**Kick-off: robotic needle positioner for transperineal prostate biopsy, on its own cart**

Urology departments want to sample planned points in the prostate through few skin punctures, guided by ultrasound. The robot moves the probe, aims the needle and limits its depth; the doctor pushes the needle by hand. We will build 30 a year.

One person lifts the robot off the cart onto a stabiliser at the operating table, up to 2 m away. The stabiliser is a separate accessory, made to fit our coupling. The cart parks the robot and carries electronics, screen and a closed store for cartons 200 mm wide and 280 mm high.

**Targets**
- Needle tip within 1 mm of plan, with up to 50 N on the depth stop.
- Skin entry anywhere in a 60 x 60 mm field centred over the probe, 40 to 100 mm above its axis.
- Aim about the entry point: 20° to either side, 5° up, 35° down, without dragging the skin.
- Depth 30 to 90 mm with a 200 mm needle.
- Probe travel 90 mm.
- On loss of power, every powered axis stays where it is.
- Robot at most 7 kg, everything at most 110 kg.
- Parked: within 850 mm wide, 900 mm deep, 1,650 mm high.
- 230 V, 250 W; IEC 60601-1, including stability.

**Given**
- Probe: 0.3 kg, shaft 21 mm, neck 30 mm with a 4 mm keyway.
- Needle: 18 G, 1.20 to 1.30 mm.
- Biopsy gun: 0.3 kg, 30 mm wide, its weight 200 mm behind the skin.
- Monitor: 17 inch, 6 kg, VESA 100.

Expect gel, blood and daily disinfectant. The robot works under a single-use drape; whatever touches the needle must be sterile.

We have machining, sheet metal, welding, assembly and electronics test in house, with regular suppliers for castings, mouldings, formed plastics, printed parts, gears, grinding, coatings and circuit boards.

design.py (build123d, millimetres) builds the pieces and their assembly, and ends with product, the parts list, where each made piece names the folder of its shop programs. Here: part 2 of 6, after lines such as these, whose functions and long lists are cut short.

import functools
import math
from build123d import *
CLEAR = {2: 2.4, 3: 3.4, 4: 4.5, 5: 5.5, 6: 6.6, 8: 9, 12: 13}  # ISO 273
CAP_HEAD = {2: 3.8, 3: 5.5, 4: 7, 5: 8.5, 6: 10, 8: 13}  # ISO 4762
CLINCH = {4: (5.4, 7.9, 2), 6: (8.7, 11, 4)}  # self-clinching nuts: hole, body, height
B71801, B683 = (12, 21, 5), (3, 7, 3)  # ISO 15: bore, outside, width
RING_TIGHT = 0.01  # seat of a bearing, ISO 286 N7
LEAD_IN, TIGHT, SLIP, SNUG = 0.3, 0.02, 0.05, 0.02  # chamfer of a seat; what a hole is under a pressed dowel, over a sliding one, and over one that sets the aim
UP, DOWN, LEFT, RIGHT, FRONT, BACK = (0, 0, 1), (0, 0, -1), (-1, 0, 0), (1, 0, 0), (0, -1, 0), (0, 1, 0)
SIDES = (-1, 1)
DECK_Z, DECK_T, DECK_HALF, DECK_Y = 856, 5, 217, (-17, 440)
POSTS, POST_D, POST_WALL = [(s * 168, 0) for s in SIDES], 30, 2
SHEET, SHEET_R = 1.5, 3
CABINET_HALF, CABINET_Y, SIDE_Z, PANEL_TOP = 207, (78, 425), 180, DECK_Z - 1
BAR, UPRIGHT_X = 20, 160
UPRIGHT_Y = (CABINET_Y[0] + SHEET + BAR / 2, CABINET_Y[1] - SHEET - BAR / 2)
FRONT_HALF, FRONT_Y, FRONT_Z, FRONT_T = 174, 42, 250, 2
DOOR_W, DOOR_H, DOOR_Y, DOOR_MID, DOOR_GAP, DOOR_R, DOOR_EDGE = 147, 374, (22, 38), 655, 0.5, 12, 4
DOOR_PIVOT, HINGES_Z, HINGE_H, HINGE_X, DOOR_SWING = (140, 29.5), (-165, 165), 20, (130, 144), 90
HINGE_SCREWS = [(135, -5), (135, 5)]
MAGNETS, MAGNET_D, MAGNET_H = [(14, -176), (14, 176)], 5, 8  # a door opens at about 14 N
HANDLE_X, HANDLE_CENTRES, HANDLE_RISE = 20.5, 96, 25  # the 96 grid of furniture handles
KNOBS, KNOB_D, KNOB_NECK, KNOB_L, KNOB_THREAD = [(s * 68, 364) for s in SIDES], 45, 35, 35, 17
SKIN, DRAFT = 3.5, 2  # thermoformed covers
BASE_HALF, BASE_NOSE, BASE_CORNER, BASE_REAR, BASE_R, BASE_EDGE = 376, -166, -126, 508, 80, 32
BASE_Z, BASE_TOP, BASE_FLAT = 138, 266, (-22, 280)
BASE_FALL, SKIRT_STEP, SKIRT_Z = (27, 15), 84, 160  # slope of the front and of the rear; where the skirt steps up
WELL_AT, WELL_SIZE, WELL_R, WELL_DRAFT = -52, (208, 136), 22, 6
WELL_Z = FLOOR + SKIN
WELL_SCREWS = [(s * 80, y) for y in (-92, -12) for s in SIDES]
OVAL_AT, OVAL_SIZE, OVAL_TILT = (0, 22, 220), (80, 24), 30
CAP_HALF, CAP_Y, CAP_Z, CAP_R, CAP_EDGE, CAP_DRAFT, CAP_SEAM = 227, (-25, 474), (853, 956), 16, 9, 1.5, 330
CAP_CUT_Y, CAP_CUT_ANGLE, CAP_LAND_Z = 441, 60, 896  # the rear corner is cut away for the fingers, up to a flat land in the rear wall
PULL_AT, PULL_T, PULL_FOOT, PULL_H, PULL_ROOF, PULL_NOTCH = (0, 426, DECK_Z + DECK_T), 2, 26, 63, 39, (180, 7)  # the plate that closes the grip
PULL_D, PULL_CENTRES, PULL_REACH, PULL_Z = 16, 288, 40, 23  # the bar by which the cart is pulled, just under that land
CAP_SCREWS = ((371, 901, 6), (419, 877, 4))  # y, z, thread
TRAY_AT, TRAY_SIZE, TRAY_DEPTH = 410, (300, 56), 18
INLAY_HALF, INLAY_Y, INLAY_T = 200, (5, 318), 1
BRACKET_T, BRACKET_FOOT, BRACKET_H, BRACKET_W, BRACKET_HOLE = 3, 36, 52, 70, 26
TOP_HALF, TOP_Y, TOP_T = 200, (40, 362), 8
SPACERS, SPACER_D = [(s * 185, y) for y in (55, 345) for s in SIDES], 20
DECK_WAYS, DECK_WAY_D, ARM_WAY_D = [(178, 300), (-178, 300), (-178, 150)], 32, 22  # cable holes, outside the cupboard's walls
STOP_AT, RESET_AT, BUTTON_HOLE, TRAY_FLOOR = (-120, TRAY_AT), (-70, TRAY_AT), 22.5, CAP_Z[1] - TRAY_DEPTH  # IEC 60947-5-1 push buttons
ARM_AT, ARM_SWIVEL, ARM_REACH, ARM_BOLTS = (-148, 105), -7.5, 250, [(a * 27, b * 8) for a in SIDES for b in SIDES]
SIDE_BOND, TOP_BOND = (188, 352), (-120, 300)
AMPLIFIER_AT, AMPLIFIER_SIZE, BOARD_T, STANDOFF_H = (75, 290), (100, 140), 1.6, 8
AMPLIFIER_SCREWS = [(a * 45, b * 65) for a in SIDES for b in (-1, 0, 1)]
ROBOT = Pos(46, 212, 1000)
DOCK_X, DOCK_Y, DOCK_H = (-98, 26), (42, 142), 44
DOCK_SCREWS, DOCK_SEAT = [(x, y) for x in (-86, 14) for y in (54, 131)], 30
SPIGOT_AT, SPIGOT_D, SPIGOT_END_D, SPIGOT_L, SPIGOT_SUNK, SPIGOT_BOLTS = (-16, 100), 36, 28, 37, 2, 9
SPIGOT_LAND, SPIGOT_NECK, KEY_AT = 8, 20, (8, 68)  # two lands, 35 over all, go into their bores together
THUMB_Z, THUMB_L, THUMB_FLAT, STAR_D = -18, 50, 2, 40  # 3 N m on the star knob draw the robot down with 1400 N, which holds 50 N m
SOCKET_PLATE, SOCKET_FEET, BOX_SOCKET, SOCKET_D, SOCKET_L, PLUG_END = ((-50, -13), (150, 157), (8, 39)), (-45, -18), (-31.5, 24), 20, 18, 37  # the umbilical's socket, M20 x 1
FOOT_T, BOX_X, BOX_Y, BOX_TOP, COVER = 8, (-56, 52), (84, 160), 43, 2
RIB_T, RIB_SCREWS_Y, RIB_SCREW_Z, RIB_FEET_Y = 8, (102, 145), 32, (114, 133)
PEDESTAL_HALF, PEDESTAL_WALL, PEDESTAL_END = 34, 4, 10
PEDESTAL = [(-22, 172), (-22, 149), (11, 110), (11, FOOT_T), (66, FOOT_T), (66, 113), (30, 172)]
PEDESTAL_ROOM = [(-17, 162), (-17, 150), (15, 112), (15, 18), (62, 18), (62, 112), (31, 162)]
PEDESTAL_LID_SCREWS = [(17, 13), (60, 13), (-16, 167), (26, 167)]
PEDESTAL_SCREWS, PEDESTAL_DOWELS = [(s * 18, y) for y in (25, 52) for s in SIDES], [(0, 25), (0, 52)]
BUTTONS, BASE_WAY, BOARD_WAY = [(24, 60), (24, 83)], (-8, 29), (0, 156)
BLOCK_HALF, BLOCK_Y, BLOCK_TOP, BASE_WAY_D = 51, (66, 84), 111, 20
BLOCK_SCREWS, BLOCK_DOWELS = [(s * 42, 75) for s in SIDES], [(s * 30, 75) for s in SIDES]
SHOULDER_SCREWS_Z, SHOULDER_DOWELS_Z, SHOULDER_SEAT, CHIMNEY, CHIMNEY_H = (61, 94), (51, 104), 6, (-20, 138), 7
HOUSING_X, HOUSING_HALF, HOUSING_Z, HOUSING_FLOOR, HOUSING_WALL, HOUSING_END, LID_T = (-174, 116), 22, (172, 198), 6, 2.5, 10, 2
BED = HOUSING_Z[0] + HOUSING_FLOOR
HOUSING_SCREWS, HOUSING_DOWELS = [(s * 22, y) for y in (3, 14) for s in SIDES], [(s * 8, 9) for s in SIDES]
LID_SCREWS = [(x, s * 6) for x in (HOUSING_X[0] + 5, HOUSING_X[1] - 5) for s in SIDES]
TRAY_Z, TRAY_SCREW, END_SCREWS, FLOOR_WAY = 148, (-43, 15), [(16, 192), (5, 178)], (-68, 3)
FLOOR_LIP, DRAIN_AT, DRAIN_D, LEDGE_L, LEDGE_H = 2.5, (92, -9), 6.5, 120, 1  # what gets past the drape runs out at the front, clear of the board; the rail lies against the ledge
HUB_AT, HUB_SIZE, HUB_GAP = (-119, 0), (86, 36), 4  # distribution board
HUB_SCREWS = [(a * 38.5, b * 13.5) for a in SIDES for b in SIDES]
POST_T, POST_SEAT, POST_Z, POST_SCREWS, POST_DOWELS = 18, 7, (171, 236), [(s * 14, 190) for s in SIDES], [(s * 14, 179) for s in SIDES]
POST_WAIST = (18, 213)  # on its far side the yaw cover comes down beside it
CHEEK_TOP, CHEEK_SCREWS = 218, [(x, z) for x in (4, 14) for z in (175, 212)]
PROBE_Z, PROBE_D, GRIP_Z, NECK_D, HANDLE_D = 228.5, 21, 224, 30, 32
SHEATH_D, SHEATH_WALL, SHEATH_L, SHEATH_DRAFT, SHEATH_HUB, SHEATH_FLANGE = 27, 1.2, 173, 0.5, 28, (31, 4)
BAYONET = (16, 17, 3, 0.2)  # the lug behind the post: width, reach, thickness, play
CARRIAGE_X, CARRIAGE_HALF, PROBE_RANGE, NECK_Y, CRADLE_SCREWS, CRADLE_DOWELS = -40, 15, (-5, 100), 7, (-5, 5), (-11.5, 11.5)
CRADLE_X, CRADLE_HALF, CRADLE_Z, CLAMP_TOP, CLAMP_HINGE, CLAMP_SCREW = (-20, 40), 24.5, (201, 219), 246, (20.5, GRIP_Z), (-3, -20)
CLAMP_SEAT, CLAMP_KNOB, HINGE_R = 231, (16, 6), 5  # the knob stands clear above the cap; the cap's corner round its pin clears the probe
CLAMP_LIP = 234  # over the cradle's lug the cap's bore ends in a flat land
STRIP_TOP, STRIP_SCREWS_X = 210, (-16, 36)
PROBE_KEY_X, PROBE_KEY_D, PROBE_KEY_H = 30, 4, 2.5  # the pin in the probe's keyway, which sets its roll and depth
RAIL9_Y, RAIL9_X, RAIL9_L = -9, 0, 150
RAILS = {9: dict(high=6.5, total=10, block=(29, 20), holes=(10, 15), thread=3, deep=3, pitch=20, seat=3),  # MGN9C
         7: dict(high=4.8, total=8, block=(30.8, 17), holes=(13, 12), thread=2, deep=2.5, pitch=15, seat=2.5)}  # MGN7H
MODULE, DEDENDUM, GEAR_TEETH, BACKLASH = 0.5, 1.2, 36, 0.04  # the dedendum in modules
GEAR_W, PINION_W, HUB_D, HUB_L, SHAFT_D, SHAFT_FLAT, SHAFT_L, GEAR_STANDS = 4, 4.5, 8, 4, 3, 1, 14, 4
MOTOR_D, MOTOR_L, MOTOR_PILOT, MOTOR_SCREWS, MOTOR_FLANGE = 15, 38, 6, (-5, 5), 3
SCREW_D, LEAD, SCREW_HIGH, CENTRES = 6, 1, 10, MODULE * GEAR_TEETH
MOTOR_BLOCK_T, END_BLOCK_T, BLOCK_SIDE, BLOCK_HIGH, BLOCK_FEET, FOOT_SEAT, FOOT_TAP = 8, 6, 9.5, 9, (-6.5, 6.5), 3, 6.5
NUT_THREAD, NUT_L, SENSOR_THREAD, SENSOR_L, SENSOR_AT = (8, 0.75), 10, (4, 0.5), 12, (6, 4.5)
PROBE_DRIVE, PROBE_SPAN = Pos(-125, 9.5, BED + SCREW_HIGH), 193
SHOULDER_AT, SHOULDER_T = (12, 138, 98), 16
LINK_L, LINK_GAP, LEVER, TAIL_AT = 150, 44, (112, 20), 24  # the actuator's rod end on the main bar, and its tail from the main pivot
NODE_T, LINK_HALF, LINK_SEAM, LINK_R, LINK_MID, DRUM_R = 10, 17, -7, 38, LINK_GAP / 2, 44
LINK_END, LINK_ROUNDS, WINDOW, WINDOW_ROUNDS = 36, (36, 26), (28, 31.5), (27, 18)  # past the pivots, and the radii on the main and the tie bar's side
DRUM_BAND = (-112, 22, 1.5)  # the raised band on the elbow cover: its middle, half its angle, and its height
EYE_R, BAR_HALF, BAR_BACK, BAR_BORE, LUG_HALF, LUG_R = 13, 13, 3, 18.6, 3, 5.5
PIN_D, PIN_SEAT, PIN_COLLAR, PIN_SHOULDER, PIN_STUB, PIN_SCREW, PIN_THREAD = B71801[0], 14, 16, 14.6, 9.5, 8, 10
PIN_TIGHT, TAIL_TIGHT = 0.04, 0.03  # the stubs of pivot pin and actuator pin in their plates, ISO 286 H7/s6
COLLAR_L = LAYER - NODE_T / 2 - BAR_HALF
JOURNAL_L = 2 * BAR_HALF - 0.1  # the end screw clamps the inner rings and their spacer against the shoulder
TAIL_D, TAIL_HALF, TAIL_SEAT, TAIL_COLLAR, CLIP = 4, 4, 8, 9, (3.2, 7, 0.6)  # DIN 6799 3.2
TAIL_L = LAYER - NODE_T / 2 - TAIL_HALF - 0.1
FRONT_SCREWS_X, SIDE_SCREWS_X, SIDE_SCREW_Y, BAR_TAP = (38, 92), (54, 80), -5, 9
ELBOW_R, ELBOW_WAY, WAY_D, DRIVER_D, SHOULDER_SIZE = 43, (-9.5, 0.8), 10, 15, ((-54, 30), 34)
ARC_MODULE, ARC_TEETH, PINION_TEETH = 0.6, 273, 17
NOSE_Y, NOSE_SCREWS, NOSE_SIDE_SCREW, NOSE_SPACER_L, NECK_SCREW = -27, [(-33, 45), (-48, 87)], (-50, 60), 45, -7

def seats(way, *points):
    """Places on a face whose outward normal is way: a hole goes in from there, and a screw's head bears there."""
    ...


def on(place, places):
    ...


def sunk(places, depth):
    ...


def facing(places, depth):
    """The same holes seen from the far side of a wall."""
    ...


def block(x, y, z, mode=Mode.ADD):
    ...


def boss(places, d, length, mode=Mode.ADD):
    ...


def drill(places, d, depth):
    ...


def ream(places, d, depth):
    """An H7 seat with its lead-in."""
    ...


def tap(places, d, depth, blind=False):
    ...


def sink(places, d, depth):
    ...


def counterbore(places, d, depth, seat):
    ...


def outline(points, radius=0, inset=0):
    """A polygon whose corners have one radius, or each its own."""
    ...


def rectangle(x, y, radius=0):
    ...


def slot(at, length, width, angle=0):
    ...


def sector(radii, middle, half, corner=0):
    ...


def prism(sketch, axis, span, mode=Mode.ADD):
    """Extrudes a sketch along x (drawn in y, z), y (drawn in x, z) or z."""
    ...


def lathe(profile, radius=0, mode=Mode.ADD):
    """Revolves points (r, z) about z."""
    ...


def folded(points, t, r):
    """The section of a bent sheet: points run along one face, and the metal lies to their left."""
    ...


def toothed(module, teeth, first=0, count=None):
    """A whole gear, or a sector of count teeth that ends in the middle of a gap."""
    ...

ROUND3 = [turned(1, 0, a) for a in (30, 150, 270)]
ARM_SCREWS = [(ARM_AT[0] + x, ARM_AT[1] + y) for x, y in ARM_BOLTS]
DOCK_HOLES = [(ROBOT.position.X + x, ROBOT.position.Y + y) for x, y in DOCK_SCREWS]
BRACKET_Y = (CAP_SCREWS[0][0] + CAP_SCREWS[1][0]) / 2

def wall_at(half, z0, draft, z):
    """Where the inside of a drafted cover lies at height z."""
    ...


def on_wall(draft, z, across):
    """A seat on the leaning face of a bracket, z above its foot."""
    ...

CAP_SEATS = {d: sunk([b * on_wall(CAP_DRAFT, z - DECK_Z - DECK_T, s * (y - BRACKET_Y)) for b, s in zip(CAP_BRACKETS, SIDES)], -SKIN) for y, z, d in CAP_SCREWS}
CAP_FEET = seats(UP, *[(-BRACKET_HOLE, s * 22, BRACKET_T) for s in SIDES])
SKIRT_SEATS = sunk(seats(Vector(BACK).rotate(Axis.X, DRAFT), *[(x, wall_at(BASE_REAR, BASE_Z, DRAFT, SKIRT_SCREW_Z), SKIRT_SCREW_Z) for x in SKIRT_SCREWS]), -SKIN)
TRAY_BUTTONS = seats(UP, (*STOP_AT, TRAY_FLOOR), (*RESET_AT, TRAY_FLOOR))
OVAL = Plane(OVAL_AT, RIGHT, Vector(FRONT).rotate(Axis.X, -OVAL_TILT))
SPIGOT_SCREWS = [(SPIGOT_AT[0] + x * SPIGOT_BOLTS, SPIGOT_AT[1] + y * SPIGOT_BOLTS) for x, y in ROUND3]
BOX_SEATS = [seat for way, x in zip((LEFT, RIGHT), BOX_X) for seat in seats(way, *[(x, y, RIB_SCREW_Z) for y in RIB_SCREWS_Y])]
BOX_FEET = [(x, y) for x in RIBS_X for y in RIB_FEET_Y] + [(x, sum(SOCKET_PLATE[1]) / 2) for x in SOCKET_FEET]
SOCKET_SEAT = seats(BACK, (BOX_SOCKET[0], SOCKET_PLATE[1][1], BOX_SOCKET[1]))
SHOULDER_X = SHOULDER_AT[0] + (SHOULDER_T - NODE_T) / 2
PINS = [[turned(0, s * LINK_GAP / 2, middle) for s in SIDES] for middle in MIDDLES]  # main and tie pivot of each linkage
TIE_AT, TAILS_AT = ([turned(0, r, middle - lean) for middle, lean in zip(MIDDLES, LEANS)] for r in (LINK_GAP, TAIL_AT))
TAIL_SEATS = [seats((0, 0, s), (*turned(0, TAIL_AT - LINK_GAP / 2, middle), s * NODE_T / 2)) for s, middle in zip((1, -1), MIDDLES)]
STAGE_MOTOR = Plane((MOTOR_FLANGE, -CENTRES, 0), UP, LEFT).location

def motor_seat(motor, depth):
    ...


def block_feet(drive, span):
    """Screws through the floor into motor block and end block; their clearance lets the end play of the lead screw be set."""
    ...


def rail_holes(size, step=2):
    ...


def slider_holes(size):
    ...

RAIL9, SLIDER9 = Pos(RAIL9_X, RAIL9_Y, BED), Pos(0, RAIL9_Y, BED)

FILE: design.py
def make_top_plate():
    with BuildPart() as p:
        prism(rectangle((-TOP_HALF, TOP_HALF), TOP_Y, 12), "z", (0, TOP_T))
        top = lambda points: seats(UP, *[(x, y, TOP_T) for x, y in points])
        sink(top(SPACERS), 6, TOP_T)
        tap(top(DOCK_HOLES + ARM_SCREWS), 6, TOP_T)
        tap(top([TOP_BOND]), 4, TOP_T)
        drill(top([ARM_AT]), ARM_WAY_D, TOP_T)
    return p.part


PULL_SECTION = [(-PULL_FOOT, 0), (0, 0), (0, PULL_H), (PULL_ROOF, PULL_H)]
PULL_SEATS = seats(LEFT, *[(-PULL_T, s * PULL_CENTRES / 2, PULL_Z) for s in SIDES])


def make_pull_plate():
    with BuildPart() as p:
        prism(folded(PULL_SECTION, PULL_T, SHEET_R), "y", (-DECK_HALF, DECK_HALF))
        for s in SIDES:
            block((-PULL_FOOT, 0), (s * PULL_NOTCH[0], s * DECK_HALF), (0, PULL_NOTCH[1]), Mode.SUBTRACT)  # for the cap's brackets
        drill(seats(UP, *[(UPRIGHT_Y[1] - PULL_AT[1], s * UPRIGHT_X, PULL_T) for s in SIDES]), CLEAR[8], PULL_T)
        drill(PULL_SEATS, CLEAR[6], PULL_T)
    return p.part


BRACKET_SECTION = [(-BRACKET_FOOT, 0), (0, 0), (-BRACKET_H * math.tan(math.radians(CAP_DRAFT)), BRACKET_H)]


def make_cap_bracket():
    with BuildPart() as p:
        prism(folded(BRACKET_SECTION, BRACKET_T, SHEET_R), "y", (-BRACKET_W / 2, BRACKET_W / 2))
        drill(CAP_FEET, CLEAR[4], BRACKET_T)
        for y, z, d in CAP_SCREWS:
            drill([on_wall(CAP_DRAFT, z - DECK_Z - DECK_T, s * (y - BRACKET_Y)) for s in SIDES], CLINCH[d][0], BRACKET_T)
    return p.part


@functools.cache
def base_body(inset, below=0):
    """The base cover as a solid: its outside, or with inset its inside, which is the forming tool."""
    front, rear = (math.tan(math.radians(a)) for a in BASE_FALL)
    with BuildPart() as p:
        with BuildSketch(Plane.XY.offset(BASE_Z - below)) as plan:
            with BuildLine():
                ThreePointArc((-BASE_HALF, BASE_CORNER), (0, BASE_NOSE), (BASE_HALF, BASE_CORNER))
                Polyline((BASE_HALF, BASE_CORNER), (BASE_HALF, BASE_REAR), (-BASE_HALF, BASE_REAR), (-BASE_HALF, BASE_CORNER))
            make_face()
            fillet(plan.vertices(), BASE_R)
            if inset:
                offset(amount=wall_at(0, BASE_Z, DRAFT, BASE_Z - below))
        extrude(amount=BASE_TOP - BASE_Z + below + 10, taper=DRAFT)
        y0, y1 = BASE_FLAT
        side = [(y0 - 200, 0), (y1 + 280, 0), (y1 + 280, BASE_TOP - 280 * rear), (y1, BASE_TOP), (y0, BASE_TOP), (y0 - 200, BASE_TOP - 200 * front)]
        prism(outline(side, (0, 0, 0, 200, 80, 0), inset), "x", (-2 * BASE_HALF, 2 * BASE_HALF), Mode.INTERSECT)
        roof = [e for f in p.faces() if f.normal_at().Z > 0.5 for e in f.edges()]
        fillet([e for e in roof if sum(e.is_same(o) for o in roof) == 1], BASE_EDGE - inset)
        grow = inset * math.tan(math.radians(45 - WELL_DRAFT / 2))
        with BuildSketch(Plane.XY.offset(WELL_Z - inset), mode=Mode.PRIVATE) as floor:
            with Locations((0, WELL_AT)):
                RectangleRounded(WELL_SIZE[0] + 2 * grow, WELL_SIZE[1] + 2 * grow, WELL_R + grow)
        well = extrude(floor.sketch, amount=110, taper=-WELL_DRAFT, mode=Mode.PRIVATE)
        add(well.fillet(10 + inset, well.faces().sort_by(Axis.Z)[0].edges()), mode=Mode.SUBTRACT)
        fillet(p.edges(Select.NEW), 6 - inset)
    return p.part


def cabinet_opening(play=1.5):
    half = [(FRONT_HALF + play, FRONT_Y - play), (FRONT_HALF + play, CABINET_Y[0] - play), (CABINET_HALF + play, CABINET_Y[0] - play), (CABINET_HALF + play, CABINET_Y[1] + play)]
    return outline(half + [(-x, y) for x, y in half[::-1]], (6, 2, 6, 6, 6, 6, 2, 6))


SKIRT_CUT = [(SKIRT_STEP, BASE_Z), (SKIRT_STEP + SKIRT_Z - BASE_Z, SKIRT_Z), (BASE_REAR + 5, SKIRT_Z), (BASE_REAR + 5, BASE_Z)]


def make_base_cover():
    with BuildPart() as p:
        add(base_body(0))
        add(base_body(SKIN, 5), mode=Mode.SUBTRACT)
        prism(cabinet_opening(), "z", (SIDE_Z, BASE_TOP + 1), Mode.SUBTRACT)
        prism(outline(SKIRT_CUT), "x", (-BASE_HALF - 1, BASE_HALF + 1), Mode.SUBTRACT)
        drill(seats(UP, *[(x, y, BASE_TOP + 1) for x, y in POSTS]), POST_D + 2, 20)
        drill(seats(UP, *[(x, y, WELL_Z) for x, y in WELL_SCREWS]), CLEAR[4], SKIN + 1)
        drill(sunk(SKIRT_SEATS, -1), CLEAR[4], SKIN + 2)
        extrude(OVAL * slot((0, 0), *OVAL_SIZE), amount=18, both=True, mode=Mode.SUBTRACT)
    return p.part


@functools.cache
def cap_body(inset, below=0):
    """Both top caps as one solid: the outside, or with inset the forming tool."""
    with BuildPart() as p:
        with BuildSketch(Plane.XY.offset(CAP_Z[0] - below)):
            add(rectangle((-CAP_HALF, CAP_HALF), CAP_Y, CAP_R))
            if inset:
                offset(amount=wall_at(0, CAP_Z[0], CAP_DRAFT, CAP_Z[0] - below))
        extrude(amount=CAP_Z[1] - CAP_Z[0] + below - inset, taper=CAP_DRAFT)
        fillet(p.faces().sort_by(Axis.Z)[-1].edges(), CAP_EDGE - inset)
        with BuildSketch(Plane.XY.offset(TRAY_FLOOR - inset), mode=Mode.PRIVATE) as floor:
            with Locations((0, TRAY_AT)):
                RectangleRounded(TRAY_SIZE[0] + 2 * inset, TRAY_SIZE[1] + 2 * inset, 16 + inset)
        tray = extrude(floor.sketch, amount=2 * TRAY_DEPTH, taper=-WELL_DRAFT, mode=Mode.PRIVATE)
        add(tray.fillet(6 + inset, tray.faces().sort_by(Axis.Z)[0].edges()), mode=Mode.SUBTRACT)
        fillet(p.edges(Select.NEW), 8 - inset)
    return p.part


def cap_shell(y):
    add(cap_body(0))
    add(cap_body(SKIN, 5), mode=Mode.SUBTRACT)
    block((-CAP_HALF - 1, CAP_HALF + 1), y, (CAP_Z[0] - 1, CAP_Z[1] + 1), Mode.INTERSECT)
    drill(seats(UP, *[(x, y, CAP_Z[1]) for x, y in DOCK_HOLES + ARM_SCREWS]), CLEAR[6], SKIN + 1)


def make_top_cap():
    with BuildPart() as p:
        cap_shell((CAP_Y[0] - 1, CAP_SEAM))
        drill(seats(UP, (*ARM_AT, CAP_Z[1])), ARM_WAY_D + 3, SKIN + 1)
    return p.part


def make_rear_cap():
    land = CAP_CUT_Y + (CAP_LAND_Z - CAP_Z[0]) / math.tan(math.radians(CAP_CUT_ANGLE))
    with BuildPart() as p:
        cap_shell((CAP_SEAM + 1, CAP_Y[1] + 1))
        prism(outline([(CAP_CUT_Y, CAP_Z[0]), (land, CAP_LAND_Z), (CAP_Y[1] + 1, CAP_LAND_Z), (CAP_Y[1] + 1, CAP_Z[0])]), "x", (-CAP_HALF - 1, CAP_HALF + 1), Mode.SUBTRACT)
        for d, places in CAP_SEATS.items():
            drill(sunk(places, -1), CLEAR[d], SKIN + 2)
        drill(sunk(TRAY_BUTTONS, -1), BUTTON_HOLE, SKIN + 2)
    return p.part


def make_inlay():
    x0, y0 = tuple(ROBOT.position)[:2]
    left, right, front = x0 + DOCK_X[0] - 1, x0 + DOCK_X[1] + 1, y0 + DOCK_Y[0] - 1
    points = [(-INLAY_HALF, INLAY_Y[0]), (INLAY_HALF, INLAY_Y[0]), (INLAY_HALF, INLAY_Y[1]), (right, INLAY_Y[1]), (right, front), (left, front), (left, INLAY_Y[1]), (-INLAY_HALF, INLAY_Y[1])]
    with BuildPart() as p:
        prism(outline(points, (14, 14, 14, 2, 3, 3, 2, 14)), "z", (0, INLAY_T))
        drill(seats(UP, (*ARM_AT, INLAY_T)), 72, INLAY_T)
    return p.part


def make_door():
    """The right door; turned over, the left one."""
    y0, y1 = DOOR_Y
    with BuildPart() as p:
        prism(rectangle((DOOR_GAP, DOOR_W), (-DOOR_H / 2, DOOR_H / 2), (0, DOOR_R, DOOR_R, 0)), "y", DOOR_Y)
        fillet([e for e in p.faces().sort_by(Axis.Y)[0].edges() if e.center().X > DOOR_GAP + 1], DOOR_EDGE)
        prism(rectangle((32, DOOR_W - 24), (20 - DOOR_H / 2, DOOR_H / 2 - 20), 12), "y", (y0 + 5, y1), Mode.SUBTRACT)
        for z in HINGES_Z:
            prism(rectangle((HINGE_X[0] - 3, DOOR_W + 5), (z - HINGE_H / 2 - 0.3, z + HINGE_H / 2 + 0.3), (3.5, 0, 0, 3.5)), "y", (y0 + DOOR_EDGE, y1), Mode.SUBTRACT)
        for s in SIDES:
            drill(seats((0, 0, s), (*DOOR_PIVOT, s * DOOR_H / 2)), 2.95, 14)
        drill(seats(BACK, *[(HANDLE_X, y1, s * HANDLE_CENTRES / 2) for s in SIDES]), CLEAR[4], y1 - y0)
        drill(seats(BACK, *[(x, y1, z) for x, z in MAGNETS]), MAGNET_D + 0.1, MAGNET_H - FRONT_Y + y1)
    return p.part


def make_hinge_block():
    x, y = DOOR_PIVOT
    with BuildPart() as p:
        prism(outline([(HINGE_X[0], FRONT_Y), (HINGE_X[0], y + 4), (x - 3, y - 3), (x + 3, y - 3), (x + 3, y + 3), (x - 1, y + 6), (x - 1, FRONT_Y)], (0, 1, 3, 2.9, 2, 3, 0)), "z", (-HINGE_H / 2, HINGE_H / 2))
        drill(seats(UP, (x, y, HINGE_H / 2)), 3.1, HINGE_H)
        tap(seats(BACK, *[(x, FRONT_Y, z) for x, z in HINGE_SCREWS]), 3, 7, blind=True)
    return p.part


KNOB = [(0, 0), (KNOB_D / 2, 0), (KNOB_D / 2, 8), (KNOB_NECK / 2, 14), (KNOB_NECK / 2, 18), (KNOB_D / 2 - 1, 26), (KNOB_D / 2 - 1, KNOB_L - 3), (10, KNOB_L), (0, KNOB_L)]
KNOB_ROUNDS = (0, 0, 3, 3, 3, 3, 4, 20, 0)


def make_knob():
    with BuildPart() as p:
        lathe(KNOB, KNOB_ROUNDS)
        tap(seats(DOWN, (0, 0, 0)), 6, KNOB_THREAD, blind=True)
    return p.part


def make_dock():
    with BuildPart() as p:
        prism(rectangle(DOCK_X, DOCK_Y, 3), "z", (-DOCK_H, -3))
        prism(outline([(x, y) for x, y in zip((*DOCK_X, *DOCK_X[::-1]), (DOCK_Y[0], DOCK_Y[0], DOCK_Y[1], DOCK_Y[1]))], 3, 1), "z", (-3, 0))
        ream(seats(UP, (*SPIGOT_AT, 0)), SPIGOT_D, SPIGOT_L - 2 - SPIGOT_LAND)
        ream(seats(UP, (*SPIGOT_AT, SPIGOT_LAND + 2 - SPIGOT_L)), SPIGOT_END_D, SPIGOT_LAND + 4)
        ream(seats(UP, (*KEY_AT, 0)), 6 + SLIP, 7)
        counterbore(seats(UP, *[(x, y, 0) for x, y in DOCK_SCREWS]), 6, DOCK_H, DOCK_SEAT)
        tap(seats(BACK, (SPIGOT_AT[0], DOCK_Y[1], THUMB_Z)), 8, DOCK_Y[1] - SPIGOT_AT[1])
    return p.part


def circuit_board(size, screws):
    with BuildPart() as p:
        prism(rectangle((-size[0] / 2, size[0] / 2), (-size[1] / 2, size[1] / 2)), "z", (0, BOARD_T))
        drill(seats(UP, *[(x, y, BOARD_T) for x, y in screws]), 3.2, BOARD_T)
    return p.part


def make_amplifier_board():
    return circuit_board(AMPLIFIER_SIZE, AMPLIFIER_SCREWS)


def make_distribution_board():
    return circuit_board(HUB_SIZE, HUB_SCREWS)


# ================================================================ robot base and probe stage
def make_foot_plate():
    x0, x1, half = BOX_X[0] + 1, BOX_X[1] - 1, PEDESTAL_HALF - 2
    points = [(-half, 14), (half, 14), (half, BLOCK_Y[0] + 1), (x1, BLOCK_Y[0] + 1), (x1, BOX_Y[1] - 1), (x0, BOX_Y[1] - 1), (x0, BLOCK_Y[0] + 1), (-half, BLOCK_Y[0] + 1)]
    under = lambda points: seats(DOWN, *[(x, y, 0) for x, y in points])
    top = lambda points: seats(UP, *[(x, y, FOOT_T) for x, y in points])
    with BuildPart() as p:
        prism(outline(points, (3, 3, 6, 3, 3, 3, 3, 6)), "z", (0, FOOT_T))
        ream(under([SPIGOT_AT]), SPIGOT_D, SPIGOT_SUNK)
        sink(top(SPIGOT_SCREWS), 4, FOOT_T)
        sink(under(PEDESTAL_SCREWS + BLOCK_SCREWS), 5, FOOT_T)
        sink(under(BOX_FEET), 3, FOOT_T)
        ream(top(PEDESTAL_DOWELS + BLOCK_DOWELS), 4 - TIGHT, FOOT_T)
        ream(under([KEY_AT]), 6 - TIGHT, FOOT_T)
    return p.part


def spigot_profile():
    """Between the lands lies a neck, on whose lower flank of 45 degrees the point of the knob's screw bears."""
    pilot, land, end, neck = SPIGOT_D / 2 - 0.02, (SPIGOT_D - SLIP) / 2, (SPIGOT_END_D - SLIP) / 2, SPIGOT_NECK / 2
    return [(0, SPIGOT_SUNK), (pilot - 0.5, SPIGOT_SUNK), (pilot, SPIGOT_SUNK - 0.5), (pilot, 0), (land, -0.1), (land, -SPIGOT_LAND), (neck, THUMB_Z + 5), (neck, THUMB_Z),
            (end, THUMB_Z + neck - end), (end, 2 - SPIGOT_L), (end - 2, -SPIGOT_L), (0, -SPIGOT_L)]


def make_spigot():
    with BuildPart() as p:
        lathe(spigot_profile())
        tap(seats(UP, *[(x * SPIGOT_BOLTS, y * SPIGOT_BOLTS, SPIGOT_SUNK) for x, y in ROUND3]), 4, 7, blind=True)
    return p.part


PEDESTAL_ROUNDS = (0, 3, 9, 0, 0, 9, 0)


def make_pedestal():
    x0, top = LID_T - PEDESTAL_HALF, HOUSING_Z[0]
    with BuildPart() as p:
        prism(outline(PEDESTAL, PEDESTAL_ROUNDS), "x", (x0, PEDESTAL_HALF))
        prism(outline(PEDESTAL_ROOM, 8.5), "x", (x0, PEDESTAL_HALF - PEDESTAL_WALL), Mode.SUBTRACT)
        tap(seats(LEFT, *[(x0, y, z) for y, z in PEDESTAL_LID_SCREWS]), 3, 6, blind=True)
        tap(seats(DOWN, *[(x, y, FOOT_T) for x, y in PEDESTAL_SCREWS]), 5, PEDESTAL_END + 1)
        ream(seats(DOWN, *[(x, y, FOOT_T) for x, y in PEDESTAL_DOWELS]), 4 + SLIP, PEDESTAL_END + 1)
        tap(seats(UP, *[(x, y, top) for x, y in HOUSING_SCREWS]), 4, PEDESTAL_END + 1)
        ream(seats(UP, *[(x, y, top) for x, y in HOUSING_DOWELS]), 4 - TIGHT, PEDESTAL_END + 1)
        drill(seats(BACK, (BASE_WAY[0], BLOCK_Y[0], BASE_WAY[1])), BASE_WAY_D + 2, 14)
    return p.part


def make_pedestal_lid():
    x = -PEDESTAL_HALF
    with BuildPart() as p:
        prism(outline(PEDESTAL, PEDESTAL_ROUNDS), "x", (x, x + LID_T))
        drill(seats(LEFT, *[(x, y, z) for y, z in PEDESTAL_LID_SCREWS]), CLEAR[3], LID_T)
        drill(seats(LEFT, *[(x, y, z) for y, z in BUTTONS]), 12.2, LID_T)
        prism(slot(BOARD_WAY, 26, 10), "x", (x, x + LID_T), Mode.SUBTRACT)
    return p.part


def make_shoulder_block():
    x, thick = SHOULDER_X, BLOCK_Y[1] - BLOCK_Y[0]
    with BuildPart() as p:
        prism(rectangle((-BLOCK_HALF, BLOCK_HALF), (FOOT_T, BLOCK_TOP), (0, 0, 3, 3)), "y", BLOCK_Y)
        prism(rectangle((-29, 5), (44, BLOCK_TOP - 6), 6), "y", (BLOCK_Y[0], BLOCK_Y[1] - 3), Mode.SUBTRACT)
        drill(seats(FRONT, (BASE_WAY[0], BLOCK_Y[0], BASE_WAY[1])), BASE_WAY_D, thick)
        counterbore(seats(FRONT, *[(x, BLOCK_Y[0], z) for z in SHOULDER_SCREWS_Z]), 5, thick, SHOULDER_SEAT)
        ream(seats(BACK, *[(x, BLOCK_Y[1], z) for z in SHOULDER_DOWELS_Z]), 5 - TIGHT, thick)
        tap(seats(DOWN, *[(x, y, FOOT_T) for x, y in BLOCK_SCREWS]), 5, 10, blind=True)
        ream(seats(DOWN, *[(x, y, FOOT_T) for x, y in BLOCK_DOWELS]), 4 + SLIP, 6)
    return p.part


def make_box_rib():
    with BuildPart() as p:
        prism(rectangle((RIB_SCREWS_Y[0] - 4.5, RIB_SCREWS_Y[1] + 4.5), (FOOT_T, RIB_SCREW_Z + 6)), "x", (-RIB_T / 2, RIB_T / 2))
        tap(seats(RIGHT, *[(RIB_T / 2, y, RIB_SCREW_Z) for y in RIB_SCREWS_Y]), 3, RIB_T)
        tap(seats(DOWN, *[(0, y, FOOT_T) for y in RIB_FEET_Y]), 3, 9, blind=True)
    return p.part


def make_socket_plate():
    x, y, z = SOCKET_PLATE
    with BuildPart() as p:
        prism(rectangle(x, z, (0, 0, 3, 3)), "y", y)
        drill(SOCKET_SEAT, SOCKET_D + 0.5, y[1] - y[0])
        tap(seats(DOWN, *[(a, b, FOOT_T) for a, b in BOX_FEET[-2:]]), 3, 9, blind=True)
    return p.part


def make_connector_box():
    with BuildPart() as p:
        prism(rectangle(BOX_X, BOX_Y, (0, 0, 3, 3)), "z", (FOOT_T, BOX_TOP))
        fillet([e for e in p.faces().sort_by(Axis.Z)[-1].edges() if e.center().Y > BOX_Y[0] + 1], 1.5)
        block((BOX_X[0] + COVER, BOX_X[1] - COVER), (BOX_Y[0], BOX_Y[1] - COVER), (FOOT_T, BOX_TOP - COVER), Mode.SUBTRACT)
        boss(seats(UP, (*CHIMNEY, BOX_TOP)), 18, CHIMNEY_H)
        drill(seats(UP, (*CHIMNEY, BOX_TOP + CHIMNEY_H)), 14, CHIMNEY_H + COVER)
        drill(sunk(SOCKET_SEAT, SOCKET_PLATE[1][1] - BOX_Y[1]), SOCKET_D + 5, COVER)
        sink(BOX_SEATS, 3, COVER)
    return p.part


END_SEATS = seats(LEFT, *[(HOUSING_X[0] - COVER, y, z) for y, z in END_SCREWS])


def make_probe_housing():
    (x0, x1), half, (z0, z1) = HOUSING_X, HOUSING_HALF, HOUSING_Z
    bed = lambda points: seats(UP, *[(x, y, BED) for x, y in points])
    with BuildPart() as p:
        block(HOUSING_X, (-half, half), HOUSING_Z)
        prism(rectangle((x0 + HOUSING_END, x1 - HOUSING_END), (HOUSING_WALL - half, half - HOUSING_WALL), 7), "z", (BED, z1), Mode.SUBTRACT)
        wall, edge, run = HOUSING_WALL - half, RAIL9_Y - 9 / 2, 14
        ledge = [(RAIL9_X + s * (LEDGE_L / 2 + k * run), y) for s, k, y in ((-1, 1, wall), (1, 1, wall), (1, 0, edge), (-1, 0, edge))]
        prism(outline(ledge), "z", (BED, BED + LEDGE_H))
        tap(on(RAIL9, rail_holes(9)) + bed([(HUB_AT[0] + x, HUB_AT[1] + y) for x, y in HUB_SCREWS]), 3, HOUSING_FLOOR)
        tap(sunk(END_SEATS, COVER), 3, 7, blind=True)
        tap(bed([TRAY_SCREW]), 3, HOUSING_FLOOR)
        sink(bed(HOUSING_SCREWS), 4, HOUSING_FLOOR)
        ream(seats(DOWN, *[(x, y, z0) for x, y in HOUSING_DOWELS]), 4 + SLIP, HOUSING_FLOOR)
        counterbore(block_feet(PROBE_DRIVE, PROBE_SPAN), 3, HOUSING_FLOOR, FOOT_SEAT)
        drill(bed([FLOOR_WAY]), WAY_D, HOUSING_FLOOR)
        drill(bed([DRAIN_AT]), DRAIN_D, HOUSING_FLOOR)
        tap(seats(UP, *[(x, y, z1) for x, y in LID_SCREWS]), 2, 5, blind=True)
        tap(seats(RIGHT, *[(x1, y, z) for y, z in POST_SCREWS]), 4, HOUSING_END + 2)
        ream(seats(RIGHT, *[(x1, y, z) for y, z in POST_DOWELS]), 3 - TIGHT, 6)
    return p.part


def make_housing_lid():
    z = HOUSING_Z[1]
    with BuildPart() as p:
        block(HOUSING_X, (-HOUSING_HALF, HOUSING_HALF), (z, z + LID_T))
        travel = (CARRIAGE_X + PROBE_RANGE[0] - CARRIAGE_HALF - 1, CARRIAGE_X + PROBE_RANGE[1] + CARRIAGE_HALF + 1)
        prism(rectangle(travel, (NECK_Y - 4.5, NECK_Y + 4.5), 1), "z", (z, z + LID_T), Mode.SUBTRACT)
        sink(seats(UP, *[(x, y, z + LID_T) for x, y in LID_SCREWS]), 2, LID_T)
    return p.part


def make_board_cover():  # its rear wall goes up over the end of the housing
    x, half, top, (a, b) = (HOUSING_X[0] - COVER, -PEDESTAL_HALF - 2), HOUSING_HALF, HOUSING_Z[0], TRAY_SCREW
    with BuildPart() as p:
        prism(rectangle(x, (-half, half), (1.5, 0, 0, 1.5)), "z", (TRAY_Z, HOUSING_Z[1] + LID_T))
        fillet([e for e in p.faces().sort_by(Axis.Z)[0].edges() if e.center().X < x[1] - 1], 1.2)
        block((HOUSING_X[0], x[1]), (-half, half), (top, HOUSING_Z[1] + LID_T), Mode.SUBTRACT)
        block((HOUSING_X[0], x[1]), (COVER - half, half - COVER), (TRAY_Z + COVER, top), Mode.SUBTRACT)
        block((a - 4.8, a + 4.8), (b - 4.8, half - 1), (TRAY_Z + 1, top))
        counterbore(seats(DOWN, (a, b, TRAY_Z)), 3, top - TRAY_Z, top - TRAY_Z - 3)
        sink(END_SEATS, 3, COVER)
    return p.part


CHEEK_SEATS = seats(FRONT, *[(HOUSING_X[1] + x, -HOUSING_HALF - LID_T, z) for x, z in CHEEK_SCREWS])


def make_sheath_post():
    x, half, (z0, z1), (waist, high) = (HOUSING_X[1], HOUSING_X[1] + POST_T), HOUSING_HALF, POST_Z, POST_WAIST
    face = [(-half, z0), (half, z0), (half, high - 8), (waist, high), (waist, z1), (-half, z1)]
    with BuildPart() as p:
        prism(outline(face, (2, 2, 4, 6, 2, 4)), "x", x)
        drill(seats(RIGHT, (x[1], 0, PROBE_Z)), SHEATH_HUB + 0.1, POST_T)
        block(x, (-12.5, 12.5), (PROBE_Z, POST_Z[1]), Mode.SUBTRACT)  # the probe is laid in here, and the sheath's lug passes
        counterbore(seats(RIGHT, *[(x[1], y, z) for y, z in POST_SCREWS]), 4, POST_T, POST_SEAT)
        ream(seats(LEFT, *[(x[0], y, z) for y, z in POST_DOWELS]), 3 + SLIP, 6)
        tap(seats(FRONT, (sum(x) / 2, -HOUSING_HALF, PROBE_Z - 1)), 4, HOUSING_HALF)
        tap(sunk(CHEEK_SEATS, LID_T), 2, 5, blind=True)
    return p.part


def make_post_cheek():
    with BuildPart() as p:
        prism(rectangle((HOUSING_X[1], HOUSING_X[1] + POST_T), (POST_Z[0], CHEEK_TOP), 2), "y", (-HOUSING_HALF - LID_T, -HOUSING_HALF))
        sink(CHEEK_SEATS, 2, LID_T)
    return p.part

def sheath_body(inset):
    """The sheath's tapering tube as a solid: its outside, or with inset the mould's core."""
    rear, r, draft = -BAYONET[2] - BAYONET[3], SHEATH_D / 2, math.radians(SHEATH_DRAFT)
    dome = (r * math.cos(draft) - (SHEATH_L - rear) * math.sin(draft)) / (1 - math.sin(draft))
    tangent = ((dome - inset) * math.cos(draft), SHEATH_L - dome + (dome - inset) * math.sin(draft))
    with BuildPart(mode=Mode.PRIVATE) as p:
        with BuildSketch(Plane.XZ):
            with BuildLine():
                Polyline((0, SHEATH_L - inset), (0, rear), (r - inset / math.cos(draft), rear), tangent)
                RadiusArc(tangent, (0, SHEATH_L - inset), inset - dome)
            make_face()
        revolve(axis=Axis.Z)
    return p.part


def make_sheath():
    (flange, thick), (wide, reach, lug, play), hub = SHEATH_FLANGE, BAYONET, SHEATH_HUB / 2
    with BuildPart() as p:
        add(sheath_body(0))
        lathe([(0, -lug - play), (hub, -lug - play), (hub, POST_T), (flange / 2, POST_T), (flange / 2, POST_T + thick), (hub, POST_T + thick), (hub - 2, POST_T + thick + 8), (0, POST_T + thick + 8)])
        with BuildSketch(Plane.XY.offset(-play)):  # a quarter turn takes this lug behind the post
            Circle(reach)
            Rectangle(reach, wide, align=(Align.MIN, Align.CENTER), mode=Mode.INTERSECT)
        extrude(amount=-lug)
        add(sheath_body(SHEATH_WALL), mode=Mode.SUBTRACT)
    return p.part


def make_motor_block():
    with BuildPart() as p:
        prism(rectangle((-CENTRES - BLOCK_SIDE, BLOCK_SIDE), (-SCREW_HIGH, BLOCK_HIGH), (0, 0, 2, 2)), "x", (0, MOTOR_BLOCK_T))
        motor_seat(STAGE_MOTOR, MOTOR_BLOCK_T - MOTOR_FLANGE)
        ream(seats(RIGHT, (MOTOR_BLOCK_T, 0, 0)), B683[1] - RING_TIGHT, B683[2])
        drill(seats(RIGHT, (MOTOR_BLOCK_T, 0, 0)), 5.8, MOTOR_BLOCK_T)
        tap(seats(DOWN, *[(MOTOR_BLOCK_T / 2, y, -SCREW_HIGH) for y in BLOCK_FEET]), 3, FOOT_TAP, blind=True)
        tap(seats(UP, (MOTOR_BLOCK_T / 2, NECK_SCREW, BLOCK_HIGH)), 2, 4.5, blind=True)  # for the wedge cover
    return p.part


def make_end_block():
    with BuildPart() as p:
        prism(rectangle((-BLOCK_SIDE, BLOCK_SIDE), (-SCREW_HIGH, BLOCK_HIGH), (0, 0, 2, 2)), "x", (0, END_BLOCK_T))
        ream(seats(LEFT, (0, 0, 0)), B683[1] - RING_TIGHT, B683[2])
        drill(seats(LEFT, (0, 0, 0)), 5.8, END_BLOCK_T)
        drill(seats(LEFT, (0, *SENSOR_AT)), SENSOR_THREAD[0], END_BLOCK_T)  # M4 x 0.5
        prism(slot((0, -SCREW_HIGH), 7, 5, 90), "x", (0, END_BLOCK_T), Mode.SUBTRACT)  # for the switch's lead
        tap(seats(DOWN, *[(END_BLOCK_T / 2, y, -SCREW_HIGH) for y in BLOCK_FEET]), 3, FOOT_TAP, blind=True)
    return p.part


def gear(module, teeth, wide):
    with BuildPart() as p:
        prism(toothed(module, teeth), "z", (0, wide))
        boss([Pos(0, 0, wide)], HUB_D, HUB_L)
        drill([Pos(0, 0, wide + HUB_L)], SHAFT_D, wide + HUB_L)
        tap(seats(RIGHT, (HUB_D / 2, 0, wide + HUB_L / 2)), 2, HUB_D / 2)
    return p.part


def make_spur_gear():
    return gear(MODULE, GEAR_TEETH, GEAR_W)


def make_pinion():
    return gear(ARC_MODULE, PINION_TEETH, PINION_W)


PROBE_NUT = seats(LEFT, (-CARRIAGE_HALF, PROBE_DRIVE.position.Y, PROBE_DRIVE.position.Z))
CRADLE_PINS = seats(UP, *[(x, NECK_Y, CRADLE_Z[0]) for x in CRADLE_DOWELS])


def make_probe_carriage():
    x, low, top = (-CARRIAGE_HALF, CARRIAGE_HALF), BED + RAILS[9]["total"], HOUSING_Z[1] - 1
    with BuildPart() as p:
        block(x, (RAIL9_Y - 10.2, 18), (low, top))
        block(x, (RAIL9_Y + RAILS[9]["block"][1] / 2, 18), (low - 6.5, low))  # its side lies against the slider
        prism(rectangle(x, (NECK_Y - 4, NECK_Y + 4), 1), "z", (top, CRADLE_Z[0]))
        drill(PROBE_NUT, NUT_THREAD[0], NUT_L + 2)  # M8 x 0.75
        drill(PROBE_NUT, NUT_THREAD[0] - NUT_THREAD[1], 2 * CARRIAGE_HALF)
        drill(sunk(on(SLIDER9, slider_holes(9)), low - top), CLEAR[3], top - low)
        block((-9, 9), (RAIL9_Y - 10.2, NECK_Y - 4), (low + 5.5, top), Mode.SUBTRACT)
        tap(seats(UP, *[(a, NECK_Y, CRADLE_Z[0]) for a in CRADLE_SCREWS]), 3, 5.5, blind=True)
        ream(CRADLE_PINS, 3 - TIGHT, 6)
    return p.part


LUG_X = (CRADLE_X[0] + 14, CRADLE_X[1] - 14)
CRADLE_SEATS = seats(UP, *[(x, NECK_Y, CRADLE_Z[0] + 3.5) for x in CRADLE_SCREWS])
STRIP_SEATS = seats(FRONT, *[(x, -CRADLE_HALF - LID_T, STRIP_TOP - 3.5) for x in STRIP_SCREWS_X])
KEY_SEAT = seats(DOWN, (PROBE_KEY_X, 0, CRADLE_Z[0]))


def make_probe_cradle():
    with BuildPart() as p:
        prism(rectangle((-CRADLE_HALF, CRADLE_HALF), CRADLE_Z, (2, 2, 0, 0)), "x", CRADLE_X)
        block(LUG_X, (NECK_D / 2 - 2, CRADLE_HALF), (CRADLE_Z[1], GRIP_Z + 4))
        block(CRADLE_X, (0, NECK_D / 2), (GRIP_Z, CLAMP_TOP), Mode.SUBTRACT)  # the probe lifts straight out
        drill(seats(RIGHT, (CRADLE_X[1], 0, GRIP_Z)), NECK_D, CRADLE_X[1] - CRADLE_X[0])
        drill(CRADLE_SEATS, CLEAR[3], 3.5)
        boss(CRADLE_SEATS, CAP_HEAD[3] + 0.5, 14, Mode.SUBTRACT)
        ream(facing(CRADLE_PINS, 0), 3 + SNUG, 6)
        ream(KEY_SEAT, PROBE_KEY_D - TIGHT, 10)
        for way, x in zip((LEFT, RIGHT), LUG_X):
            ream(seats(way, (x, *CLAMP_HINGE)), 3 - TIGHT, (LUG_X[1] - LUG_X[0]) / 2)
        tap(seats(UP, (*CLAMP_SCREW, CRADLE_Z[1])), 4, 7, blind=True)
        tap(sunk(STRIP_SEATS, LID_T), 2, 5, blind=True)
    return p.part


def make_cradle_strip():  # a skirt over the gap above the housing's lid
    with BuildPart() as p:
        prism(rectangle(CRADLE_X, (CRADLE_Z[0] - 0.5, STRIP_TOP), 1), "y", (-CRADLE_HALF - LID_T, -CRADLE_HALF))
        sink(STRIP_SEATS, 2, LID_T)
    return p.part


def make_clamp_cap():
    (x0, x1), half, low, pin = CRADLE_X, CRADLE_HALF, CRADLE_Z[1] + 1, CLAMP_HINGE[0]
    with BuildPart() as p:
        prism(outline([(-half, low), (half, low), (half, 228), (1, CLAMP_TOP), (-14, CLAMP_TOP), (-half, 238)], (1, 3, 4, 20, 6, 5)), "x", CRADLE_X)
        drill(seats(RIGHT, (x1, 0, GRIP_Z)), NECK_D, x1 - x0)
        with BuildSketch(Plane.YZ.offset(x0)):  # below its pin the cap is round, so that it swings past the probe
            add(rectangle((-NECK_D / 2, pin), (low, GRIP_Z)))
            with Locations(CLAMP_HINGE):
                Circle(HINGE_R, mode=Mode.SUBTRACT)
        extrude(amount=x1 - x0, mode=Mode.SUBTRACT)
        notch = (LUG_X[0] - 0.3, LUG_X[1] + 0.3)
        block(notch, (NECK_D / 2 - 2, half), (low, CLAMP_TOP), Mode.SUBTRACT)
        block(notch, (0, half), (low, CLAMP_LIP), Mode.SUBTRACT)
        drill(seats(RIGHT, (x1, *CLAMP_HINGE)), 3.2, x1 - x0)
        block((CLAMP_SCREW[0] - 5, CLAMP_SCREW[0] + 5), (-half, CLAMP_SCREW[1] + 5), (CLAMP_SEAT, CLAMP_TOP), Mode.SUBTRACT)
        block((20, 28), (-half, 0), (233, 240), Mode.SUBTRACT)  # window on the probe's mark
        inner = -half - LID_T - 0.5
        tab = [(-half + 1, CLAMP_SEAT), (inner - 3, CLAMP_SEAT), (inner - 3, 194), (inner, 194), (inner, low + 1), (-half + 1, low + 1)]
        prism(outline(tab, (0, 3, 1, 1, 0, 0)), "x", (CLAMP_SCREW[0] - 5, CLAMP_SCREW[0] + 5))  # finger tab
        drill(seats(UP, (*CLAMP_SCREW, CLAMP_SEAT)), CLEAR[4], CLAMP_SEAT - low)
        drill(seats(UP, (*CLAMP_SCREW, CLAMP_SEAT)), 5, 4)  # for the insert that keeps the screw captive
    return p.part


def clamp_screw_profile():
    """M4 on a thin shank, so that it stays in the cap once it is out of the cradle; its knob stands above the cap."""
    (d, high), neck, top = CLAMP_KNOB, CRADLE_Z[1] - CLAMP_SEAT, CLAMP_TOP + 0.5 - CLAMP_SEAT
    return [(0, neck - 6), (1.5, neck - 6), (2, neck - 5.5), (2, neck), (1.5, neck), (1.5, 0), (4, 0), (4, top), (d / 2, top), (d / 2, top + high - 0.5), (d / 2 - 0.5, top + high), (0, top + high)]


def make_clamp_screw():
    with BuildPart() as p:
        lathe(clamp_screw_profile())
    return p.part


# ================================================================ linkages
def pin_holes(places, thick=NODE_T):
    ream(places, PIN_SEAT, thick)


def pin_seats(way, k):
    return seats(way, *[(*at, way[2] * NODE_T / 2) for at in PINS[k]])


def make_shoulder_plate():
    (x0, x1), back = SHOULDER_SIZE
    front, step, middle = BLOCK_Y[1] - SHOULDER_AT[1], BLOCK_TOP - SHOULDER_AT[2], (NODE_T - SHOULDER_T) / 2
    with BuildPart() as p:
        prism(outline([(x0, front), (step, front), (x1, front + 17), (x1, back), (-20, back), (x0, back - 12)], (0, 0, 10, 30, 30, 4)), "z", (NODE_T / 2 - SHOULDER_T, NODE_T / 2))
        pin_holes(pin_seats(UP, 0), SHOULDER_T)
        ream(TAIL_SEATS[0], TAIL_SEAT, SHOULDER_T)
        tap(seats(FRONT, *[(z - SHOULDER_AT[2], front, middle) for z in SHOULDER_SCREWS_Z]), 5, 15, blind=True)
        ream(seats(FRONT, *[(z - SHOULDER_AT[2], front, middle) for z in SHOULDER_DOWELS_Z]), 5 + SNUG, 10)
    return p.part


def make_elbow_plate():
    with BuildPart() as p:
        Cylinder(ELBOW_R, NODE_T)
        pin_holes(pin_seats(UP, 0) + pin_seats(DOWN, 1))
        ream(TAIL_SEATS[1], TAIL_SEAT, NODE_T)
        drill(seats(UP, (*ELBOW_WAY, NODE_T / 2)), WAY_D, NODE_T)
    return p.part


def pin_profile():
    stub, journal, end = (PIN_SEAT + PIN_TIGHT) / 2, PIN_D / 2 - 0.005, COLLAR_L + JOURNAL_L
    return [(0, -PIN_STUB), (stub - LEAD_IN, -PIN_STUB), (stub, LEAD_IN - PIN_STUB), (stub, 0), (PIN_COLLAR / 2, 0), (PIN_COLLAR / 2, COLLAR_L - 2), (PIN_SHOULDER / 2, COLLAR_L),
            (journal, COLLAR_L), (journal, end - LEAD_IN), (journal - LEAD_IN, end), (0, end)]


def make_pivot_pin():
    with BuildPart() as p:
        lathe(pin_profile())
        tap([Pos(0, 0, COLLAR_L + JOURNAL_L)], PIN_SCREW, PIN_THREAD, blind=True)
    return p.part


CLIP_Z = TAIL_L + 2 * TAIL_HALF + 0.2


def tail_profile():
    stub, journal, groove = (TAIL_SEAT + TAIL_TIGHT) / 2, TAIL_D / 2 - 0.02, CLIP_Z + CLIP[2] + 0.05
    return [(0, -PIN_STUB), (stub - LEAD_IN, -PIN_STUB), (stub, LEAD_IN - PIN_STUB), (stub, 0), (TAIL_COLLAR / 2, 0), (TAIL_COLLAR / 2, TAIL_L), (journal, TAIL_L), (journal, CLIP_Z),
            (CLIP[0] / 2, CLIP_Z), (CLIP[0] / 2, groove), (journal, groove), (journal, groove + 1.2), (journal - LEAD_IN, groove + 1.2 + LEAD_IN), (0, groove + 1.2 + LEAD_IN)]


def make_actuator_pin():
    with BuildPart() as p:
        lathe(tail_profile())
    return p.part


def eyes_and_shank(y):
    with BuildSketch(mode=Mode.PRIVATE) as s:
        add(rectangle((0, LINK_L), y))
        with Locations((0, 0), (LINK_L, 0)):
            Circle(EYE_R)
        fillet([v for v in s.vertices() if 1 < v.X < LINK_L - 1 and abs(v.Y) < EYE_R - 1 and abs(v.Y) > 1], 6)
    return s.sketch


def bearing_seats():
    drill(seats(UP, (0, 0, BAR_HALF), (LINK_L, 0, BAR_HALF)), BAR_BORE, 2 * BAR_HALF)
    for s in SIDES:
        ream(seats((0, 0, s), (0, 0, s * BAR_HALF), (LINK_L, 0, s * BAR_HALF)), B71801[1] - RING_TIGHT, B71801[2])


def make_main_bar():
    x, y = LEVER
    with BuildPart() as p:
        prism(eyes_and_shank((-EYE_R, BAR_BACK)), "z", (-BAR_HALF, BAR_HALF))
        lug = [(x - 14, 0), (x - 14, BAR_BACK), (x - LUG_R, BAR_BACK), (x - LUG_R, y + LUG_R), (x + LUG_R, y + LUG_R), (x + LUG_R, BAR_BACK), (x + 14, BAR_BACK), (x + 14, 0)]
        prism(outline(lug, (0, 0, 6, 5, 5, 6, 0, 0)), "z", (-LUG_HALF, LUG_HALF))
        bearing_seats()
        ream(seats(UP, (x, y, LUG_HALF)), TAIL_D - TIGHT, 2 * LUG_HALF)
        tap(seats(DOWN, *[(a, SIDE_SCREW_Y, -BAR_HALF) for a in SIDE_SCREWS_X]), 3, BAR_TAP, blind=True)
        tap(seats(FRONT, *[(a, -EYE_R, 0) for a in FRONT_SCREWS_X]), 3, EYE_R + BAR_BACK)
    return p.part


def make_tie_bar():  # as stiff as the main bar, so that both pivots share the tilting moment
    with BuildPart() as p:
        prism(eyes_and_shank((-BAR_BACK, EYE_R)), "z", (-BAR_HALF, BAR_HALF))
        bearing_seats()
    return p.part


LINK_FRONT = seats(FRONT, *[(x, LINK_MID - LINK_R, 0) for x in FRONT_SCREWS_X])
DRIVER_HOLES = seats(UP, *[(LINK_L + x, y, LINK_HALF) for x, y in ((0, 0), TIE_AT[1])])
LINK_SIDE = seats(DOWN, *[(x, SIDE_SCREW_Y, -LINK_HALF) for x in SIDE_SCREWS_X])


def link_shape(drum, inset):
    main, tie = (r - inset for r in LINK_ROUNDS)
    with BuildSketch(mode=Mode.PRIVATE) as s:
        add(rectangle((inset - LINK_END, LINK_L + LINK_END - inset), (LINK_MID - LINK_R + inset, LINK_MID + LINK_R - inset), (main, main, tie, tie)))
        with Locations((drum, LINK_MID)):
            Circle(DRUM_R - inset)
        fillet([v for v in s.vertices() if 5 < v.X < LINK_L - 5 and abs(abs(v.Y - LINK_MID) - LINK_R + inset) < 0.01], 10 + inset)
    return s.sketch


def link_half(side, drum, windows):
    """Half of a link's cover: the deep tray (side 1) or the lid, with the round elbow cover at x = drum."""
    span = sorted((LINK_SEAM + 0.1 * side, side * LINK_HALF))
    with BuildPart() as p:
        prism(link_shape(drum, 0), "z", span)
        fillet(p.faces().sort_by(Axis.Z)[-(side > 0)].edges(), 2)
        prism(link_shape(drum, COVER), "z", [z - side * COVER for z in span], Mode.SUBTRACT)
        for x in windows:
            window = rectangle((x - WINDOW[0], x + WINDOW[0]), (LINK_MID - WINDOW[1], LINK_MID + WINDOW[1]), [WINDOW_ROUNDS[k] for k in (0, 0, 1, 1)])
            prism(window, "z", sorted((side * LINK_HALF, side * (LINK_HALF - COVER))), Mode.SUBTRACT)
        if side > 0:
            for x in FRONT_SCREWS_X:
                block((x - 5, x + 5), (LINK_MID - LINK_R + 1, -EYE_R), (-5, LINK_HALF - 1))
            sink(LINK_FRONT, 3, 4)
        else:
            boss(facing(sunk(LINK_SIDE, 1), 0), 9, LINK_HALF - BAR_HALF - 1)
            sink(LINK_SIDE, 3, LINK_HALF - BAR_HALF)
    return p.part


def make_lower_tray():
    with BuildPart() as p:
        add(link_half(1, LINK_L, ()))
        boss([Pos(LINK_L, LINK_MID, LINK_HALF - 1)], 2 * DRUM_R - 3, 6)  # the rim of the elbow cover
        drill([Pos(LINK_L, LINK_MID, LINK_HALF + 5)], 2 * DRUM_R - 10, 5)
        prism(Pos(LINK_L, LINK_MID) * sector((DRUM_R - 1, DRUM_R + DRUM_BAND[2]), *DRUM_BAND[:2], 1), "z", (LINK_SEAM + 0.1, LINK_HALF - 2))
        block((-LINK_R - 1, -4), (LINK_MID, LINK_MID + LINK_R), (2, LINK_HALF - COVER), Mode.SUBTRACT)  # cable way
    return p.part


def make_lower_lid():
    return link_half(-1, LINK_L, (0, LINK_L))


def make_upper_tray():
    with BuildPart() as p:
        add(link_half(1, 0, (0,)))
        drill(DRIVER_HOLES, DRIVER_D, COVER)  # for the screws of the wrist's pivots
    return p.part


def make_upper_lid():
    return link_half(-1, 0, (LINK_L,))
